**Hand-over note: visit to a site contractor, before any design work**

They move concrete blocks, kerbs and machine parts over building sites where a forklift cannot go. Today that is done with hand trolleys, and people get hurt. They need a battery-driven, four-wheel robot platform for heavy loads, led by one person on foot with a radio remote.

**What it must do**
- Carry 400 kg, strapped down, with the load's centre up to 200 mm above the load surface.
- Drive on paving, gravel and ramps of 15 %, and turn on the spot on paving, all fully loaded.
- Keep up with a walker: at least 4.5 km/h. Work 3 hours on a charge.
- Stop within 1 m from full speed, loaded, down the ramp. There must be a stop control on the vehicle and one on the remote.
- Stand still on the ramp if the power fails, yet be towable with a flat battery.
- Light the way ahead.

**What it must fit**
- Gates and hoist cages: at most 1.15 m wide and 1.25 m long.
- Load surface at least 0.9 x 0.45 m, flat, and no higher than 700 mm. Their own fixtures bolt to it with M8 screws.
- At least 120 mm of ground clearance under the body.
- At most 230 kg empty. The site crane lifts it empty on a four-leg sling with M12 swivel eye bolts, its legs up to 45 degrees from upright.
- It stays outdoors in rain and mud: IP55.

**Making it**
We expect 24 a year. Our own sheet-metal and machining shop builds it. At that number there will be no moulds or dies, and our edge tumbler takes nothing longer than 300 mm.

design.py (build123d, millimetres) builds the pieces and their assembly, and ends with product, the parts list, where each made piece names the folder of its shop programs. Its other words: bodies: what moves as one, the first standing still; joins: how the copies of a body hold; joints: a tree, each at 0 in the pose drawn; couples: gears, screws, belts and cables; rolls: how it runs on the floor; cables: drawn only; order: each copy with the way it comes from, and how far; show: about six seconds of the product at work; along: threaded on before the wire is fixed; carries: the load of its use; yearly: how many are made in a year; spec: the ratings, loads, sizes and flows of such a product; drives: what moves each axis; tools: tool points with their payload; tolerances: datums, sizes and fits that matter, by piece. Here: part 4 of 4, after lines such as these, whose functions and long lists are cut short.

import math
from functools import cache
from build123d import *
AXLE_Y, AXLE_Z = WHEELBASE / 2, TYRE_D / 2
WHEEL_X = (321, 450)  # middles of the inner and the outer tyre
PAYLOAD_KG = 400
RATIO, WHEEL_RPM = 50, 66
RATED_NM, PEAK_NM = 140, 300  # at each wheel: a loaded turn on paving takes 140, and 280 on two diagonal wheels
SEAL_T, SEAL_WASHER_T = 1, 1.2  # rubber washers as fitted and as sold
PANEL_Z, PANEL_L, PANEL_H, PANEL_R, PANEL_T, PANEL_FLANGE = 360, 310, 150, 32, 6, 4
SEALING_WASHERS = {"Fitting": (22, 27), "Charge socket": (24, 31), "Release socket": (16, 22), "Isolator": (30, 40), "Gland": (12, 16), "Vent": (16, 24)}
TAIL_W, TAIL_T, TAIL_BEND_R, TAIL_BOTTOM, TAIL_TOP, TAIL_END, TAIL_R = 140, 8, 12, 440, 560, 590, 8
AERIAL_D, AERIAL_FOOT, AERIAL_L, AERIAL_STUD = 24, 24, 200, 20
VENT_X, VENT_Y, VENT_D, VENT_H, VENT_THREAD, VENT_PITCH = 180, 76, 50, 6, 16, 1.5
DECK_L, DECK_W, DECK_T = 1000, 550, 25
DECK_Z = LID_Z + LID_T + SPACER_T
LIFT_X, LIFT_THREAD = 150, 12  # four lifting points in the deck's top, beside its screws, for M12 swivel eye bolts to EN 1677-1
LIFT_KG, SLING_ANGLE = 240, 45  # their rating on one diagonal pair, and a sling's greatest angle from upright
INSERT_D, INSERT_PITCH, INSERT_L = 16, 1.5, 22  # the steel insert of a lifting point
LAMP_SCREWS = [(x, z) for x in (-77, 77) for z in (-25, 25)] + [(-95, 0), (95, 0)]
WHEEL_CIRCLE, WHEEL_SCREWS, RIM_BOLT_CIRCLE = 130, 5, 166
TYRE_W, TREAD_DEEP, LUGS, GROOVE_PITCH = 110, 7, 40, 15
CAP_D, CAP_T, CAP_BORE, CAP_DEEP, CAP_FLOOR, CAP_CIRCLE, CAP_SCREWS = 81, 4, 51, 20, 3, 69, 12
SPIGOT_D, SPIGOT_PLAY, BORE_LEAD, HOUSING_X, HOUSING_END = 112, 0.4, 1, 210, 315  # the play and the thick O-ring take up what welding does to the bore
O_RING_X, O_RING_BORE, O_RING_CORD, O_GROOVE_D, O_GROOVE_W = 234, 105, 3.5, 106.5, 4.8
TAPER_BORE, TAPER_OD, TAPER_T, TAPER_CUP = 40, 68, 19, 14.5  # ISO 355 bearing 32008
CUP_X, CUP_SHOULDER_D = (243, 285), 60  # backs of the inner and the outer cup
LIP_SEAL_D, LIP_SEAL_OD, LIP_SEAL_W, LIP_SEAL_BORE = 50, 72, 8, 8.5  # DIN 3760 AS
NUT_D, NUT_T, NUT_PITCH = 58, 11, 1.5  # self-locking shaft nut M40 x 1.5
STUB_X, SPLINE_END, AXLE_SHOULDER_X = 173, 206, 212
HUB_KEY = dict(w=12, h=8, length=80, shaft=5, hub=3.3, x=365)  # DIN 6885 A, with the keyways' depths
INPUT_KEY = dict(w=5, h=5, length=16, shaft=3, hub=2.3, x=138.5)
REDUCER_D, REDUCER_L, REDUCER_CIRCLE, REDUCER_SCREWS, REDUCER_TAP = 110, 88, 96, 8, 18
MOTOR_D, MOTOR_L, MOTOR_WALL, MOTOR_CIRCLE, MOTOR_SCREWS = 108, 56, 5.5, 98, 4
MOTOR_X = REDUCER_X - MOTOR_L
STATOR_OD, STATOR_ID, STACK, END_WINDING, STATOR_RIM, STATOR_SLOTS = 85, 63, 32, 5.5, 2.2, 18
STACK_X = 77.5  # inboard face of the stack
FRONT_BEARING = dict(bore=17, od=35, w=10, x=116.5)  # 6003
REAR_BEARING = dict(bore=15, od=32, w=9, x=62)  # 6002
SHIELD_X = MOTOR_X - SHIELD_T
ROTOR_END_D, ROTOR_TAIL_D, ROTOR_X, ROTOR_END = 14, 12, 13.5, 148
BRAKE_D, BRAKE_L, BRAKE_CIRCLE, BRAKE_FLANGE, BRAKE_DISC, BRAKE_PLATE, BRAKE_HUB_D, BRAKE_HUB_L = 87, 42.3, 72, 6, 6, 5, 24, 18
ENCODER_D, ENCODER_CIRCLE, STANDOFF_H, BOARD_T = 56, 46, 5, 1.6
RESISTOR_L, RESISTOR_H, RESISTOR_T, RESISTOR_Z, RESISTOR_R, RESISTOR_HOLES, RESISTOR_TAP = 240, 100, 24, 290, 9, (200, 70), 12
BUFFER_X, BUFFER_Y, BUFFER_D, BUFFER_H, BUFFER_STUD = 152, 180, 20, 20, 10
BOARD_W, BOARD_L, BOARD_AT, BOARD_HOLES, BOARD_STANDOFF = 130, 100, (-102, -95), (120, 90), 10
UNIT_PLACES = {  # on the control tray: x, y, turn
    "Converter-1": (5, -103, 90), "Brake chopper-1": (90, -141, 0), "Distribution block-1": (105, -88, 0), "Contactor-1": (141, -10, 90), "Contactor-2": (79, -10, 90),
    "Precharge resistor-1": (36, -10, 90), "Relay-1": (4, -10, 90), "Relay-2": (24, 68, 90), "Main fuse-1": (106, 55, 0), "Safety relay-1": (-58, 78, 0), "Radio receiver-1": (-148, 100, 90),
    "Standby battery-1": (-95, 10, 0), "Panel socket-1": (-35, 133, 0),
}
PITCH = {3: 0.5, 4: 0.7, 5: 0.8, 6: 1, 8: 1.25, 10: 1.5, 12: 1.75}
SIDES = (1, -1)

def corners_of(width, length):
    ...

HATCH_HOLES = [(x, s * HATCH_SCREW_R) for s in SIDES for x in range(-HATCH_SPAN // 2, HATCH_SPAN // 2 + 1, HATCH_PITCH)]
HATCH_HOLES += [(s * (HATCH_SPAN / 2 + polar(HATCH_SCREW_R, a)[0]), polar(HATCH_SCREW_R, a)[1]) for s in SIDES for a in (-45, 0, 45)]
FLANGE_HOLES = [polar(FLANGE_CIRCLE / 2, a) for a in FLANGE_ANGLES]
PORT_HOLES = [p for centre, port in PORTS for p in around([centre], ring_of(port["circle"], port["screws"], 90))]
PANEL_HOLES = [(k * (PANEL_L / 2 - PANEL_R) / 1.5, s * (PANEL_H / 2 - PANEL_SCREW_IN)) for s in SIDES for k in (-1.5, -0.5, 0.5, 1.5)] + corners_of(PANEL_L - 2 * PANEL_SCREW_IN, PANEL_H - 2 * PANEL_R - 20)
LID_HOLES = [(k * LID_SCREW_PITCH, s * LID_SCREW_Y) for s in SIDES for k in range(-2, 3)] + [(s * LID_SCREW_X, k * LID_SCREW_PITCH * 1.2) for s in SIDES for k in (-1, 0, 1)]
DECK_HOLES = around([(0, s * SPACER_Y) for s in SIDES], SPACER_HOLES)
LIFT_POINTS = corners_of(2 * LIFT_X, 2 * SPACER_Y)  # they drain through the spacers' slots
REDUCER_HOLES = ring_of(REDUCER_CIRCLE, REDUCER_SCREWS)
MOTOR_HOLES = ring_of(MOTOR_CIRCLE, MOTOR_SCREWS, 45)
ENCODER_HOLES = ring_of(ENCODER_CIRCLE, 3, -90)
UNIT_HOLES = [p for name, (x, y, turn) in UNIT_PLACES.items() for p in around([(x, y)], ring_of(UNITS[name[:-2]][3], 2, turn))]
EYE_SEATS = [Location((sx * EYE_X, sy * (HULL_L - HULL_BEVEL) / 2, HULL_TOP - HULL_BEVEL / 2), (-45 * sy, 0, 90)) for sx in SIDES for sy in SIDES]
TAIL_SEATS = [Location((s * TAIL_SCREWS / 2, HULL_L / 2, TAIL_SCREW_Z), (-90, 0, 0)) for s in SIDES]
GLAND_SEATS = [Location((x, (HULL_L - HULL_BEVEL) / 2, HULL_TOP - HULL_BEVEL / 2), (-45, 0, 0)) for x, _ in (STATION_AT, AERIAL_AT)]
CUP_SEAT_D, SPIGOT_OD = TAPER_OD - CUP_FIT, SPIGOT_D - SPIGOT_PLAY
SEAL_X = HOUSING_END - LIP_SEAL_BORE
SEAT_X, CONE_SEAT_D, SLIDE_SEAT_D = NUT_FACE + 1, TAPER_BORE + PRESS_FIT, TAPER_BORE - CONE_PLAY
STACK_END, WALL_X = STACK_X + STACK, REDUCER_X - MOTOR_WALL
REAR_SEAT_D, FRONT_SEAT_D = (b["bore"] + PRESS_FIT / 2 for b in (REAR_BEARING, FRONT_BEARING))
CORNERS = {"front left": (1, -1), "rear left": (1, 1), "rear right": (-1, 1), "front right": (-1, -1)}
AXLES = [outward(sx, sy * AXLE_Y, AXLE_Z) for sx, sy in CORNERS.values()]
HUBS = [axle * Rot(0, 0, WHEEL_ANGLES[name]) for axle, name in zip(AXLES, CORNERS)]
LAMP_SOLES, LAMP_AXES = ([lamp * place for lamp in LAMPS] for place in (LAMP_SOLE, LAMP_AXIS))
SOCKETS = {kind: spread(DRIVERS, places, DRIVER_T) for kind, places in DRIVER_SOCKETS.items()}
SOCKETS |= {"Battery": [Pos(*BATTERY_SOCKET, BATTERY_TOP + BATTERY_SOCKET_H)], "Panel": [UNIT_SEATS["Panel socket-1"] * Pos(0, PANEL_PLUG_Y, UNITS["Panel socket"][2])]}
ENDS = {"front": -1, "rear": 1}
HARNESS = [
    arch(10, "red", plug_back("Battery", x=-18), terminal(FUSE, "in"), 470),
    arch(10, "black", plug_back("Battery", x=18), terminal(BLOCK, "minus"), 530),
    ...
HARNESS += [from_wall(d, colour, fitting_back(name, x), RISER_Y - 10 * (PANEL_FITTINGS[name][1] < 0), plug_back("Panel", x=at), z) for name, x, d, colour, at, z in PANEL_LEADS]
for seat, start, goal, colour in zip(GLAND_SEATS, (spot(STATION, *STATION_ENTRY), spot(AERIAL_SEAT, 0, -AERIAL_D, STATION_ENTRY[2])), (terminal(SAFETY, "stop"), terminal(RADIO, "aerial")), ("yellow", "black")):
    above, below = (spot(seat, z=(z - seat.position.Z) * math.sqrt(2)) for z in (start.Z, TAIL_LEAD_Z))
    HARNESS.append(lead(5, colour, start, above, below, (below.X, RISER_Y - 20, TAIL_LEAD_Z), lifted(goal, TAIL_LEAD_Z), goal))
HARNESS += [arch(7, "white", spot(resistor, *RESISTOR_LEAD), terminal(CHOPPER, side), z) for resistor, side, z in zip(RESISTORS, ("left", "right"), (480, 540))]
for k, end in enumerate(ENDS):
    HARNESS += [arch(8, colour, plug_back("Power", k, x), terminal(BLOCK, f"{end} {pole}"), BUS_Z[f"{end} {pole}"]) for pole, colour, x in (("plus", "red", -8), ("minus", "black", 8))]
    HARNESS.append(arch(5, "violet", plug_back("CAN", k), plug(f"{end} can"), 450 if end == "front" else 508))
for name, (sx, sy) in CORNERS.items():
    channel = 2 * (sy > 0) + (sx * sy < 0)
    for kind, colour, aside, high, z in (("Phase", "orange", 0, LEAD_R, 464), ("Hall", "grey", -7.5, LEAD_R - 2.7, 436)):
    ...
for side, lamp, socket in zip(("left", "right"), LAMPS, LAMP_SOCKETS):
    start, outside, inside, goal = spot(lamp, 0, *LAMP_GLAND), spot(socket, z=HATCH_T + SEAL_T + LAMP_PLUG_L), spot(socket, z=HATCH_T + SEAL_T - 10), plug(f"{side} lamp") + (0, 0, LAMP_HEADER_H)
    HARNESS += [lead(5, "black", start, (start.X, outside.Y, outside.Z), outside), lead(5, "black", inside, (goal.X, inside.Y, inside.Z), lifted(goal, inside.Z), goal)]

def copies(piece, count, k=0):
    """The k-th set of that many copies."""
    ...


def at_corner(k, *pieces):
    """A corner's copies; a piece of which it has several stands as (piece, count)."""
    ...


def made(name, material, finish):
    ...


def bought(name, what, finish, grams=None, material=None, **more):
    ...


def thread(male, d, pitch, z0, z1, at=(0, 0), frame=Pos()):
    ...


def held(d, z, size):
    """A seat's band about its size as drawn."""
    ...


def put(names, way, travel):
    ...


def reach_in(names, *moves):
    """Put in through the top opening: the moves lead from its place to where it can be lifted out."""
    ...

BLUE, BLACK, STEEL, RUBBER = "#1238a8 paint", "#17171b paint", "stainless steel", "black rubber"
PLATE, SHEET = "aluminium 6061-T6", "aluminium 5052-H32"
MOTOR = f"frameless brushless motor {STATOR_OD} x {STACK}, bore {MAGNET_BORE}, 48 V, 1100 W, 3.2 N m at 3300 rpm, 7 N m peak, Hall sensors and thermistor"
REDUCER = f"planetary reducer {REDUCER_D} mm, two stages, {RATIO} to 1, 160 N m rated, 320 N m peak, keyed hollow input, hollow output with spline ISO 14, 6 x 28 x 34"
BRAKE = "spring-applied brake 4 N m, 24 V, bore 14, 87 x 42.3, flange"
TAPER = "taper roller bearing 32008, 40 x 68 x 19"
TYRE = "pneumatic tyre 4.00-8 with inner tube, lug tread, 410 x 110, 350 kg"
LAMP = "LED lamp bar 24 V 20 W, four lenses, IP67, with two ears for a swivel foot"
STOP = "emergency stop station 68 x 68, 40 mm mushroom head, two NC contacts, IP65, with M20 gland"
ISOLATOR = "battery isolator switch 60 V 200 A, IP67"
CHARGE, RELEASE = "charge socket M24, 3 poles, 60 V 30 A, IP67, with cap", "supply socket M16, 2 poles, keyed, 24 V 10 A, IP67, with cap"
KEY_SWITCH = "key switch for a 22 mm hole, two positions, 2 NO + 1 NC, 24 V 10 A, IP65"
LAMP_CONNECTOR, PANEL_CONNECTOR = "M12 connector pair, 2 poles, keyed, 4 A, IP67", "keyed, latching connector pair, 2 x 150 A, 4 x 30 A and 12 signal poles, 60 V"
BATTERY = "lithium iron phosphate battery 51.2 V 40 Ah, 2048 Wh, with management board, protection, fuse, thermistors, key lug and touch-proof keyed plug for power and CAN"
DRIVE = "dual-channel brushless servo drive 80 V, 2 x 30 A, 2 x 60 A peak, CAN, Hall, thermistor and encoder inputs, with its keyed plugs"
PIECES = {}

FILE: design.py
for entry in (
    *(made(name, SHEET, BLUE) for name in ("Hull shell", "Top frame", "Bulkhead", "Battery tray")),
    *(made(name, PLATE, BLUE) for name in ("Side plate", "Battery bar", "Weld boss", "Lid", "Wheel adapter", "Hub cap", "Bearing housing")),
    *(made(name, PLATE, BLACK) for name in ("Left front hatch", "Rear hatch", "Right front hatch", "Deck spacer", "Rear panel", "Lamp foot")),
    *(made(name, SHEET, BLACK) for name in ("Large port cover", "Small port cover", "Mudguard", "Tail bracket")),
    *(made(name, "rubber EPDM", RUBBER) for name in ("Large port gasket", "Small port gasket", "Battery mat")),
    *(made(name, "foam", "black foam") for name in ("Lid gasket", "Panel gasket", "Strap pad")),  # closed-cell EPDM
    *(made(name, PLATE, "aluminium") for name in ("Deck", "Motor housing", "Motor shield")),
    *(made(name, "stainless steel 303", STEEL) for name in ("Rotor shaft", "Wheel collar")),
    *(made(name, "structural steel S355", "zinc steel") for name in ("Rim half", "Valve rim half")),
    *(made(name, "FR4", "green") for name in ("Control board", "Encoder board")),
    made("Cable comb", "acetal (POM)", "black plastic"), made("Bearing spacer", "alloy steel 42CrMo4", "ground steel"),
    made("Axle", "alloy steel 42CrMo4", "blackened steel"), made("End washer", "alloy steel 42CrMo4", "zinc steel"),
    made("Battery strap", "stainless steel 304", STEEL), made("Control tray", SHEET, "aluminium"),
    # In the hull's tapped through holes, the thread lock is also the seal.
    *(bought(name, what, STEEL) for name, what in {
        "Lid screw": "ISO4762 M6x16", "Deck dowel": "ISO2338 8x45", "Deck screw, thread lock": "ISO10642 M10x65", "Hatch screw, thread lock": "ISO4762 M4x10", "Cover screw, thread lock": "ISO7380 M4x10",
        "Tail screw, thread lock": "ISO4762 M8x20", "Station screw, nylon patch": "ISO4762 M4x10", "Aerial nut": "ISO7040 M8", "Mudguard screw, thread lock": "ISO4762 M8x20",
        "Lamp stud, thread lock": "ROD M8x40", "Lamp nut": "ISO7040 M8", "Lamp pivot screw, thread lock": "ISO4762 M5x12", "Bezel screw": "ISO7380 M4x8",
        "Housing screw, thread lock": "ISO4762 M10x30", "Motor screw": "ISO4762 M5x80", "Brake screw, thread lock": "ISO4762 M4x50", "Encoder screw, thread lock": "ISO4762 M3x5",
        "Axle bolt, thread lock": "ISO4017 M12x35", "Hub cap screw, thread lock": "ISO4762 M5x12", "Wheel screw, thread lock": "ISO4762 M12x30", "Rim bolt": "ISO4762 M6x16", "Rim nut": "ISO7040 M6",
        "Strap screw, thread lock": "ISO4762 M6x12", "Drive screw, thread lock": "ISO4762 M4x10", "Comb screw, thread lock": "ISO4762 M4x10", "Resistor screw, thread lock": "ISO4762 M6x20",
        "Tray screw, thread lock": "ISO4762 M6x10", "Unit screw": "ISO4762 M4x10", "Board screw, thread lock": "ISO4762 M3x6"}.items()),
    bought("Reducer screw", "ISO4762 M6x60", "zinc steel"),  # class 12.9, zinc flake, 12 kN each
    *(bought(name, "bonded seal M6, 6.7 x 11 x 1, nitrile, 400 bar", "zinc steel", 0.34, "zinc steel") for name in ("Bonded seal", "Resistor seal")),  # ring and lip as one
    bought("Hatch seal", "endless round cord 2 mm, 603 long, EPDM", RUBBER, 2.2, "rubber EPDM"),
    bought("Lead tie", "cable tie 4.8 x 370, nylon, 220 N", "black plastic", 2.5, "pa66", flexible=True),
    *(bought(f"{end} bearing {ring} ring", f"BEARING {size}", "steel") for end, size in (("Front", 6003), ("Rear", 6002)) for ring in ("outer", "inner")),
    bought("Eye bolt, thread lock", "eye bolt DIN580 M8, 140 kg, stainless A2", STEEL, 47, "stainless steel 304", threads=[thread(True, 8, 1.25, 0, -13)]),
    bought("Lifting insert, thread lock", f"solid threaded insert M{LIFT_THREAD} in M{INSERT_D} x {INSERT_PITCH}, {INSERT_L} long, stainless A2", STEEL, 15, "stainless steel 304",  # high-strength lock
           threads=[thread(True, INSERT_D, INSERT_PITCH, 0, -INSERT_L), thread(False, LIFT_THREAD, PITCH[LIFT_THREAD], 0, -INSERT_L)]),
    bought("Membrane vent", "pressure-equalising membrane vent M16 x 1.5, IP67", "aluminium", 30, "aluminium", threads=[thread(True, VENT_THREAD, VENT_PITCH, 0, -12)]),
    bought("Cable gland", "GLAND M12", "black plastic"),
    bought("Lamp socket", LAMP_CONNECTOR, "nickel", 16, "brass", threads=[thread(True, 12, 1.5, 0, -10)]), bought("Lamp plug", LAMP_CONNECTOR, "black plastic", 12, "pa6"),
    bought("Lamp socket nut", LAMP_CONNECTOR, "nickel", 2.3, "brass", threads=[thread(False, 12, 1.5, 0, 2.8)]),
    bought("Emergency stop button box", STOP, "grey plastic", 80, "abs"), bought("Emergency stop button lid", STOP, "yellow plastic", 80, "abs"),
    bought("Emergency stop button head", STOP, "red plastic", 14, "pa6"),
    bought("Isolator switch", ISOLATOR, "black plastic", 190, "pa6", threads=[thread(True, 30, 1.5, -PANEL_T, 12)]),
    bought("Isolator nut", ISOLATOR, "black plastic", 6, "pa6", threads=[thread(False, 30, 1.5, 0, 6)]),
    bought("Isolator knob", ISOLATOR, "red plastic", 18, "pa6"),
    bought("Charge socket", CHARGE, "black plastic", 30, "pa6", threads=[thread(True, 24, 1.5, 0, -14)]),
    bought("Charge socket cap", CHARGE, RUBBER, 4, "rubber"),
    bought("Charge socket nut", CHARGE, "black plastic", 3, "pa6", threads=[thread(False, 24, 1.5, 0, 4)]),
    bought("Release socket", RELEASE, "black plastic", 14, "pa6", threads=[thread(True, 16, 1.5, 0, -14)]), bought("Release socket cap", RELEASE, RUBBER, 2, "rubber"),
    bought("Release socket nut", RELEASE, "black plastic", 2, "pa6", threads=[thread(False, 16, 1.5, 0, 3)]),
    bought("Brake release switch", KEY_SWITCH, "black plastic", 50, "pa6", threads=[thread(True, 22, 1, 0, -14)]), bought("Brake release key", KEY_SWITCH, "chrome", 12, "zinc"),
    bought("Reset button", "sealed stainless reset push button for a 22 mm hole, 24 V 5 A", STEEL, 34, "stainless steel 304", threads=[thread(True, 22, 1, 0, -14)]),
    *(bought(f"{name} fuse", f"sealed panel fuse holder for a 22 mm hole, with fuse 10 x 38, {amps} A 80 V", "black plastic", 35, "PBT-GF30 V0", threads=[thread(True, 22, 1, 0, -14)])
      for name, amps in (("Charge", 30), ("Converter", 10))),
    bought("Fitting nut", "hex lock nut M22x1, 25 across flats, 3 high", "nickel", 4, "brass", threads=[thread(False, 22, 1, 0, 3)]),
    bought("Aerial", "half-wave whip aerial 868 MHz on a sealed foot with M8 stud", "black plastic", 60, "TPE", threads=[thread(True, 8, 1.25, 0, -AERIAL_STUD)]),
    bought("Lamp housing", LAMP, BLACK, 600, "aluminium", threads=[thread(False, 4, 0.7, 0, -10, p, Plane.XZ.location) for p in LAMP_SCREWS]),
    bought("Lamp reflector", LAMP, "#e8eaf0 plastic", 50, "PC"), bought("Lamp lens", LAMP, "clear", 15, "PC"),
    *(bought(f"{name} seal", f"flat EPDM sealing washer {bore} x {outside} x {SEAL_WASHER_T}", RUBBER, round((outside ** 2 - bore ** 2) / 1000, 2), "rubber EPDM")
      for name, (bore, outside) in (SEALING_WASHERS | {"Lamp socket": SEALING_WASHERS["Gland"]}).items()),
    bought("Housing O-ring", f"ORING {O_RING_BORE}x{O_RING_CORD}", RUBBER),
    bought("Wheel bearing cup", TAPER, "ground steel", 89, "bearing steel 100Cr6"), bought("Wheel bearing cone", TAPER, "ground steel", 181, "bearing steel 100Cr6"),
    bought("Shaft seal", "rotary shaft seal 50 x 72 x 8, type AS, nbr", RUBBER, 37, "rubber NBR"),
    bought("Axle lock nut", "self-locking shaft nut M40 x 1.5, 58 x 11", "zinc steel", 100, "steel C45", threads=[thread(False, TAPER_BORE, NUT_PITCH, 0, NUT_T)]),
    *(bought(name, f"parallel key DIN6885 A {key['w']} x {key['h']} x {key['length']}, steel C45", "bright steel", grams, "steel C45")
      for name, key, grams in (("Hub key", HUB_KEY, 58), ("Rotor key", INPUT_KEY, 3))),
    bought("Reducer case", REDUCER, "#3a3d42 paint", 2900, "steel",
           threads=[thread(False, 6, 1, REDUCER_L, REDUCER_L - REDUCER_TAP, p) for p in REDUCER_HOLES] + [thread(False, 5, 0.8, 0, REDUCER_TAP, p) for p in MOTOR_HOLES]),
    bought("Reducer output", REDUCER, "ground steel", 1300, "steel"), bought("Reducer input", REDUCER, "ground steel", 70, "steel"),
    bought("Motor stator", MOTOR, "steel", 435, "laminated silicon steel"), bought("Motor windings", MOTOR, "copper", 185, "copper, potted"),
    bought("Motor Hall sensors", MOTOR, "green", 4, "glass-epoxy board"), bought("Motor rotor", MOTOR, "nickel", 255, "steel ring with neodymium magnets"),
    bought("Wave washer", "wave spring washer for a 32 mm bearing bore, 31.6 x 26.4 x 0.4, 3 high free, 50 N", "bright steel", 0.7, "spring steel", flexible=True),
    bought("Brake body", BRAKE, "zinc steel", 876, "mild steel S235", threads=[thread(False, 3, 0.5, BRAKE_L, BRAKE_L - 8, p) for p in ENCODER_HOLES]),
    bought("Brake armature", BRAKE, "grey steel", 207, "mild steel S235"), bought("Brake disc", BRAKE, "black", 80, "steel hub, aluminium disc with linings"),
    bought("Circlip", "shaft circlip DIN 471 14 x 1, groove 13.4 x 1.1", "blackened spring steel", 0.65, "spring steel"),
    bought("Encoder magnet", "MAGNET 6x2.5", "nickel"),  # magnetised across its diameter
    *(bought(name, f"brass standoff M3 with stud, {high} mm high", "brass", grams, "brass", threads=[thread(True, 3, 0.5, 0, -6), thread(False, 3, 0.5, high, high - min(high - 1, 6))])
      for name, high, grams in (("Encoder standoff", STANDOFF_H, 1.2), ("Board standoff", BOARD_STANDOFF, 2.2))),
    bought("Tyre", TYRE, RUBBER, 2500, "rubber"), bought("Inner tube", TYRE, RUBBER, 330, "butyl rubber"),
    bought("Battery", BATTERY, "dark grey paint", 19000, "steel case"), bought("Battery plug", BATTERY, "orange plastic", 140, "PBT-GF30 V0"),
    bought("Motor drive", DRIVE, "black paint", 600, "aluminium"),
    *(bought(f"{kind} plug", DRIVE, "green plastic", grams, "PA6 V0") for kind, grams in (("Power", 25), ("Phase", 15), ("Hall", 3), ("Encoder", 2.5), ("CAN", 2))),
    bought("Panel socket", PANEL_CONNECTOR, "grey plastic", 220, "PBT-GF30 V0"), bought("Panel plug", PANEL_CONNECTOR, "grey plastic", 110, "PBT-GF30 V0"),
    bought("Brake resistor", "aluminium-clad braking resistor 1.3 ohm, 500 W on a heat sink, 5 kW for 3 s, with thermal switch", "aluminium", 1100, "aluminium",
           threads=[thread(False, 6, 1, 0, RESISTOR_TAP, p) for p in corners_of(*RESISTOR_HOLES)]),
    bought("Rubber buffer, thread lock", f"rubber buffer mount 20 x 20 M6, stud {BUFFER_STUD} mm and tapped hole", "black", 20, "zinc steel and rubber",
           threads=[thread(True, 6, 1, 0, -BUFFER_STUD), thread(False, 6, 1, BUFFER_H, BUFFER_H - 6)]),
    bought("Standby battery", "standby battery module 24 V 2 Ah, lithium iron phosphate, with charger, protection, thermistor, 5 A fuse and a diode input for an outside supply", "dark grey plastic", 480, "ABS V0"),
    bought("Converter", "DC-DC converter 48 V to 24 V, 10 A, fused input", "aluminium", 300, "aluminium"),
    bought("Brake chopper", "brake chopper for outside resistors, on at 57 V, 100 A, with alarm contact", "aluminium", 150, "aluminium"),
    bought("Distribution block", "fused distribution block 80 V, 3 x 100 A, with minus bar", "black plastic", 240, "PBT-GF30 V0"),
    bought("Contactor", "sealed DC contactor 150 A, 24 V coil with suppressor and mirror contact", "grey plastic", 330, "PBT-GF30 V0"),
    bought("Precharge resistor", "aluminium-clad precharge resistor 47 ohm 50 W", "brass", 30, "aluminium"),
    bought("Main fuse", "bolt-down fuse 150 A 80 V in its holder", "black plastic", 130, "PBT-GF30 V0"),
    bought("Relay", "sealed DC relay 80 V 40 A, 24 V coil with suppressor and mirror contact", "black plastic", 70, "PBT-GF30 V0"),
    bought("Safety relay", "two-channel safety relay 24 V with monitored reset, feedback loop, an instant contact, timed contacts with 1 s off-delay and coded plug-in terminals", "yellow plastic", 260, "PA6 V0"),
    bought("Radio receiver", "remote-control radio receiver 868 MHz, 5 V, serial output and stop contact", "dark grey plastic", 90, "ABS"),
):
    PIECES |= entry

WELDS = [("Hull shell-1", other) for other in ("Side plate-1", "Side plate-2", "Top frame-1", "Bulkhead-1", "Bulkhead-2", "Battery tray-1", "Battery bar-1", "Battery bar-2", *copies("Weld boss", 6))]
WELDS += [(side, other) for side in copies("Side plate", 2) for other in ("Top frame-1", "Bulkhead-1", "Bulkhead-2")]
JOINS = [[*pair, "weld"] for pair in WELDS]  # pulsed MIG, in a fixture whose plugs fill the axle bores; the outer seams are ground flush
JOINS += [["Isolator knob-1", "Isolator switch-1", "press"], ["Battery mat-1", "Battery tray-1", "glue"], *([pad, f"Battery strap-{k + 1}", "glue"] for k in (0, 1) for pad in copies("Strap pad", 2, k))]
JOINS += [["Battery plug-1", "Battery-1", "snap"], ["Lid gasket-1", "Lid-1", "glue"], ["Panel gasket-1", "Rear panel-1", "glue"], *([dowel, "Top frame-1", "press"] for dowel in copies("Deck dowel", 4))]
BODIES, JOINTS, COUPLES, DRIVES = {"frame": ["Hull shell-1"]}, [], [], []
ABOVE, BELOW, AHEAD, BEHIND = Vector(0, 0, 1), Vector(0, 0, -1), Vector(0, -1, 0), Vector(0, 1, 0)
ORDER = [
    {"put": ["Hull shell-1"]}, *(put(f"Weld boss-{k + 1}", -Plane(seat).z_dir, 20) for k, seat in enumerate(EYE_SEATS + TAIL_SEATS)), put(["Battery tray-1", *copies("Battery bar", 2)], ABOVE, 450),
    put("Side plate-1", (1, 0, 0), 60), put(copies("Bulkhead", 2), (-1, 0, 0), 480), put("Side plate-2", (-1, 0, 0), 60), put("Top frame-1", ABOVE, 60), put(copies("Deck dowel", 4), ABOVE, 30),
    *(put(f"Eye bolt, thread lock-{k + 1}", Plane(seat).z_dir, 30) for k, seat in enumerate(EYE_SEATS)),
    *(step for k, sx in enumerate(SIDES) for step in (
        reach_in(f"Brake resistor-{k + 1}", (-sx * 100, 0, 0)), put(copies("Resistor seal", 4, k), (sx, 0, 0), 20), put(copies("Resistor screw, thread lock", 4, k), (sx, 0, 0), 30))),
    put(copies("Motor drive", 2), ABOVE, 220), put(copies("Drive screw, thread lock", 8), ABOVE, 220), put(copies("Rubber buffer, thread lock", 4), ABOVE, 220),
    *(reach_in(f"Cable comb-{k + 1}", ABOVE * 40, (0, -sy * 40, 0)) for k, sy in enumerate(ENDS.values())), put(copies("Comb screw, thread lock", 4), ABOVE, 220),
]
WHEEL_ORDER = []
for k, (name, (sx, sy)) in enumerate(CORNERS.items()):
    def here(*pieces, k=k):
        return at_corner(k, *pieces)

    out, hub_side, axle_side = Vector(sx, 0, 0), Plane(HUBS[k]).x_dir, Plane(AXLES[k]).x_dir
    centre, rotor = [sx * sum(WHEEL_X) / 2, sy * AXLE_Y, AXLE_Z], f"{name} rotor"
    cups, cones, keys = here(("Wheel bearing cup", 2)), here(("Wheel bearing cone", 2)), here(("Rotor key", 2))
    BODIES[f"{name} wheel"] = here("Axle", ("Wheel bearing cone", 2), "Bearing spacer", "Axle lock nut", "Hub key", "Reducer output", "Wheel adapter", "End washer", "Axle bolt, thread lock", "Hub cap",
                                   ("Hub cap screw, thread lock", CAP_SCREWS), *((p, 2) for p in ("Tyre", "Inner tube", "Valve rim half", "Rim half")),
                                   *((p, 2 * WHEEL_SCREWS) for p in ("Rim bolt", "Rim nut", "Wheel collar", "Wheel screw, thread lock")))
    BODIES[rotor] = here("Rotor shaft", "Motor rotor", "Front bearing inner ring", "Rear bearing inner ring", ("Rotor key", 2), "Reducer input", "Brake disc", "Circlip", "Encoder magnet")
    JOINTS += [{"name": name, "type": "hinge", "on": "frame", "moves": f"{name} wheel", "at": centre, "axis": [1, 0, 0]},
               {"name": rotor, "type": "hinge", "on": "frame", "moves": rotor, "at": [sx * (STACK_X + STACK / 2), *centre[1:]], "axis": [1, 0, 0]}]
    COUPLES.append({"follows": rotor, "drive": name, "ratio": RATIO, "between": here("Reducer input", "Reducer output"), "unit": True})
    DRIVES.append({"joint": name, "by": here("Motor stator", "Motor rotor"), "rated": RATED_NM, "peak": PEAK_NM, "speed": 6 * WHEEL_RPM, "brake": True})
    JOINS += [[cup, *here("Bearing housing"), "press"] for cup in cups] + [[cones[1], *here("Axle"), "press"]]
    JOINS += [[*here(a, b), how] for a, b, how in (
        ("Housing O-ring", "Bearing housing", "snap"),  # stretched into its groove
        ("Lead tie", "Brake body", "tie"), ("Shaft seal", "Bearing housing", "press"), ("Front bearing inner ring", "Rotor shaft", "press"), ("Rear bearing inner ring", "Rotor shaft", "press"),
        ("Motor stator", "Motor housing", "glue"), ("Motor rotor", "Rotor shaft", "glue"), ("Encoder magnet", "Rotor shaft", "glue"), ("Circlip", "Rotor shaft", "snap"))]
    ORDER += [
        {"group": f"{name} rotor unit", "steps": [
            {"put": here("Rotor shaft")}, put(here("Motor rotor"), out, 80), put(here("Front bearing outer ring", "Front bearing inner ring"), out, 45),
            put(here("Rear bearing outer ring", "Rear bearing inner ring"), -out, 70), put(here("Encoder magnet"), -out, 10), put(keys, axle_side, 10)]},
        {"group": f"{name} gearmotor", "steps": [
            {"put": here("Motor housing")}, put(here("Motor stator", "Motor windings", "Motor Hall sensors"), -out, 60), put(f"@{name} rotor unit", -out, 90), put(here("Wave washer"), -out, 60),
            put(here("Motor shield"), -out, 70), put(here("Reducer case", "Reducer output", "Reducer input"), out, 40), put(here(("Motor screw", MOTOR_SCREWS)), -out, 80),
            put(here("Brake body", "Brake armature", "Brake disc"), -out, 55), put(here(("Brake screw, thread lock", 3)), -out, 60), put(here("Circlip"), -out, 30),
            put(here(("Encoder standoff", 3)), -out, 15), put(here("Encoder board"), -out, 15), put(here(("Encoder screw, thread lock", 3)), -out, 15), {"put": here("Lead tie"), "in_place": "tied"}]},
        {"group": f"{name} axle unit", "steps": [{"put": here("Axle")}, put(cones[1], -out, 130), put(here("Bearing spacer"), -out, 130)]},
        {"group": f"{name} cartridge", "steps": [
            {"put": here("Bearing housing")}, put(cups[0], -out, 45), put(cups[1], out, 40), put(f"@{name} axle unit", out, 160), put(here("Shaft seal"), out, 120),
            put(cones[0], -out, 80), put(here("Axle lock nut"), -out, 60), put(here("Hub key"), hub_side, 15), put(here("Housing O-ring"), -out, 70),
            put(f"@{name} gearmotor", -out, 50), put(here(("Bonded seal", REDUCER_SCREWS)), out, 70), put(here(("Reducer screw", REDUCER_SCREWS)), out, 70)]},
        put(f"@{name} cartridge", out, 250), put(here(("Housing screw, thread lock", len(FLANGE_HOLES))), out, 40),
    ]
    twin = [{"put": here("Wheel adapter")}]
    for n, way in ((2 * k, -out), (2 * k + 1, out)):
        WHEEL_ORDER.append({"group": f"wheel {n + 1}", "steps": [
            {"put": at_corner(n, "Tyre", "Inner tube")}, put(at_corner(n, "Valve rim half"), way, 70), put(at_corner(n, "Rim half"), -way, 70),
            put(copies("Rim bolt", WHEEL_SCREWS, n), -way, 70), put(copies("Rim nut", WHEEL_SCREWS, n), way, 70)]})
        twin += [put(f"@wheel {n + 1}", way, 80), put(copies("Wheel collar", WHEEL_SCREWS, n), way, 70), put(copies("Wheel screw, thread lock", WHEEL_SCREWS, n), way, 90)]
    WHEEL_ORDER += [{"group": f"{name} twin wheel", "steps": twin}, put(f"@{name} twin wheel", out, 180), put(here("End washer"), out, 110), put(here("Axle bolt, thread lock"), out, 130),
                    put(here("Hub cap"), out, 90), put(here(("Hub cap screw, thread lock", CAP_SCREWS)), out, 70)]

ORDER += [
    put("Battery mat-1", ABOVE, 450), put("Battery-1", ABOVE, 450),
    *(step for n in (1, 2) for step in ({"group": f"strap {n}", "steps": [{"put": [f"Battery strap-{n}"]}, put(copies("Strap pad", 2, n - 1), BELOW, 220)]}, put(f"@strap {n}", ABOVE, 450))),
    put(copies("Strap screw, thread lock", 4), ABOVE, 450),
    {"group": "control tray", "steps": [
        {"put": ["Control tray-1"]}, put(list(UNIT_PLACES), ABOVE, 30), put(copies("Unit screw", len(UNIT_HOLES)), ABOVE, 90),
        put(copies("Board standoff", 4), ABOVE, 20), put("Control board-1", ABOVE, 20), put(copies("Board screw, thread lock", 4), ABOVE, 20)]},
    put("@control tray", ABOVE, 200), put(copies("Tray screw, thread lock", 4), ABOVE, 200),
    put([*copies("Large port gasket", 2), "Small port gasket-1"], AHEAD, 20), put([*copies("Large port cover", 2), "Small port cover-1"], AHEAD, 20), put(copies("Cover screw, thread lock", len(PORT_HOLES)), AHEAD, 20),
    {"group": "rear panel", "steps": [
        {"put": ["Rear panel-1"]}, put(["Panel gasket-1", "Isolator seal-1"], AHEAD, 10), put([*copies("Fitting seal", 4), "Charge socket seal-1", "Release socket seal-1"], BEHIND, 10),
        put(["Charge socket-1", "Charge socket cap-1", "Release socket-1", "Release socket cap-1", "Brake release switch-1", "Brake release key-1", "Reset button-1", "Converter fuse-1", "Charge fuse-1"], BEHIND, 60),
        put([*copies("Fitting nut", 4), "Charge socket nut-1", "Release socket nut-1"], AHEAD, 60), put("Isolator switch-1", AHEAD, 40),
        put("Isolator nut-1", BEHIND, 20), put("Isolator knob-1", BEHIND, 20)]},
    put("@rear panel", BEHIND, 70), put(copies("Cover screw, thread lock", len(PORT_HOLES) + len(PANEL_HOLES))[len(PORT_HOLES):], BEHIND, 20),
    *(put(copies(piece, 2), Plane(GLAND_SEATS[0]).z_dir, 20) for piece in ("Gland seal", "Cable gland")),
    {"group": "tail bracket", "steps": [
        {"put": ["Tail bracket-1"]}, put("Emergency stop button box-1", ABOVE, 20), put(copies("Station screw, nylon patch", 4), ABOVE, 40),
        put(["Emergency stop button lid-1", "Emergency stop button head-1"], ABOVE, 40), put("Aerial-1", ABOVE, 30), put("Aerial nut-1", BELOW, 30)]},
    put("@tail bracket", BEHIND, 40), put(copies("Tail screw, thread lock", 2), BEHIND, 30),
    put([name for kind, places in SOCKETS.items() for name in copies(f"{kind} plug", len(places))], ABOVE, 220),
]
for k, (hatch, (sx, sy)) in enumerate(zip(("Left front hatch-1", "Rear hatch-1", "Rear hatch-2", "Right front hatch-1"), CORNERS.values())):
    out = Vector(sx, 0, 0)
    if sy < 0:
        n = 1 + (sx < 0)
        ORDER.append({"group": f"hatch {n}", "steps": [{"put": [hatch]}, put(f"Lamp socket seal-{n}", out, 10), put(f"Lamp socket-{n}", out, 20), put(f"Lamp socket nut-{n}", -out, 20)]})
        hatch = f"@hatch {n}"
    ORDER += [put(f"Hatch seal-{k + 1}", out, 20), put(hatch, out, 30), put(copies("Hatch screw, thread lock", len(HATCH_HOLES), k), out, 20)]
ORDER += WHEEL_ORDER
for k, sx in enumerate(SIDES):
    lean, out = Plane(LAMP_SOLES[k]).z_dir, Vector(sx, 0, 0)
    ORDER += [{"group": f"mudguard {k + 1}", "steps": [
        {"put": [f"Mudguard-{k + 1}"]}, put(f"Lamp foot-{k + 1}", lean, 20), put(f"Lamp stud, thread lock-{k + 1}", -lean, 30), put(f"Lamp nut-{k + 1}", -lean, 30),
        put(at_corner(k, "Lamp housing", "Lamp reflector", "Lamp lens"), ABOVE, 40), put(copies("Bezel screw", len(LAMP_SCREWS), k), AHEAD, 15),
        *(put(screw, (way, 0, 0), 15) for screw, way in zip(copies("Lamp pivot screw, thread lock", 2, k), SIDES))]},
        put(f"@mudguard {k + 1}", out, 280), put(copies("Mudguard screw, thread lock", 4, k), out, 30), put(f"Lamp plug-{k + 1}", out, 20)]
LIFT_INSERTS = copies("Lifting insert, thread lock", len(LIFT_POINTS))
ORDER += [{"group": "lid", "steps": [{"put": ["Lid-1"]}, put("Lid gasket-1", BELOW, 20)]}, put("@lid", ABOVE, 40), put(copies("Lid screw", len(LID_HOLES)), ABOVE, 40),
          put(copies("Vent seal", 2), ABOVE, 10), put(copies("Membrane vent", 2), ABOVE, 30),
          put(copies("Deck spacer", 2), ABOVE, 20), put("Deck-1", ABOVE, 30), put(copies("Deck screw, thread lock", len(DECK_HOLES)), ABOVE, 80), put(LIFT_INSERTS, ABOVE, 30)]
SLING_LOADS = [{"on": insert, "newtons": round(9.81 * LIFT_KG / 2 / math.cos(math.radians(SLING_ANGLE))), "at": [x, y, DECK_Z + DECK_T],
                "way": [round(v, 4) for v in Vector(-x, -y, math.hypot(x, y) / math.tan(math.radians(SLING_ANGLE))).normalized()]} for insert, (x, y) in zip(LIFT_INSERTS, LIFT_POINTS)]

product = {
    "name": "Four-wheel skid-steer heavy payload robot platform",
    "yearly": 24,
    "pieces": PIECES,
    "bodies": BODIES,
    "joins": JOINS,
    "joints": JOINTS,
    "couples": COUPLES,
    "drives": DRIVES,
    "rolls": {"along": [0, -1, 0], "wheels": [[name, *copies("Tyre", 2, k)] for k, name in enumerate(CORNERS)]},
    "tools": [{"on": "Deck-1", "at": [0, 0, DECK_Z + DECK_T], "payload_kg": PAYLOAD_KG}],
    "carries": [{"on": ["Deck-1"], "newtons": round(9.81 * PAYLOAD_KG)}],
    "cables": HARNESS,
    "tolerances": {
        "Bearing housing": {"features": [*(held(CUP_SEAT_D, x - HOUSING_X, "JS6") for x in (CUP_X[0] - 7, CUP_X[1] + 7)), held(LIP_SEAL_OD, SEAL_X + 4 - HOUSING_X, "H8")]},
        "Axle": {"features": [held(CONE_SEAT_D, CUP_X[1] + 7 - STUB_X, "js5"), held(SLIDE_SEAT_D, CUP_X[0] - 7 - STUB_X, "js5")]},
        "Motor housing": {"features": [held(FRONT_BEARING["od"], WALL_X + 5 - MOTOR_X, "H7")]},
        "Motor shield": {"features": [held(REAR_BEARING["od"], REAR_BEARING["x"] + 4 - SHIELD_X, "H7")]},
        "Rotor shaft": {"features": [held(d, bearing["x"] + 4 - ROTOR_X, "js5") for d, bearing in ((FRONT_SEAT_D, FRONT_BEARING), (REAR_SEAT_D, REAR_BEARING))]},
    },
    "order": ORDER,
    "show": [{"light": True, "seconds": 0.5}, {"move": {"roll": 1300}, "seconds": 2.2}, {"move": {"roll": -400}, "seconds": 2.4}, {"move": {"roll": 0}, "seconds": 1}],
    "spec": {"grams": 200000,
             "size": [2 * WHEEL_X[1] + TYRE_W, DECK_L / 2 + TAIL_END, TAIL_TOP + AERIAL_FOOT + AERIAL_L], "volts": 51.2, "watts": 650, "run_hours": 3, "ip": 55, "use": "vehicle, outdoor",
             "mates": [[insert, f"M{LIFT_THREAD}"] for insert in LIFT_INSERTS], "loads": SLING_LOADS},
}
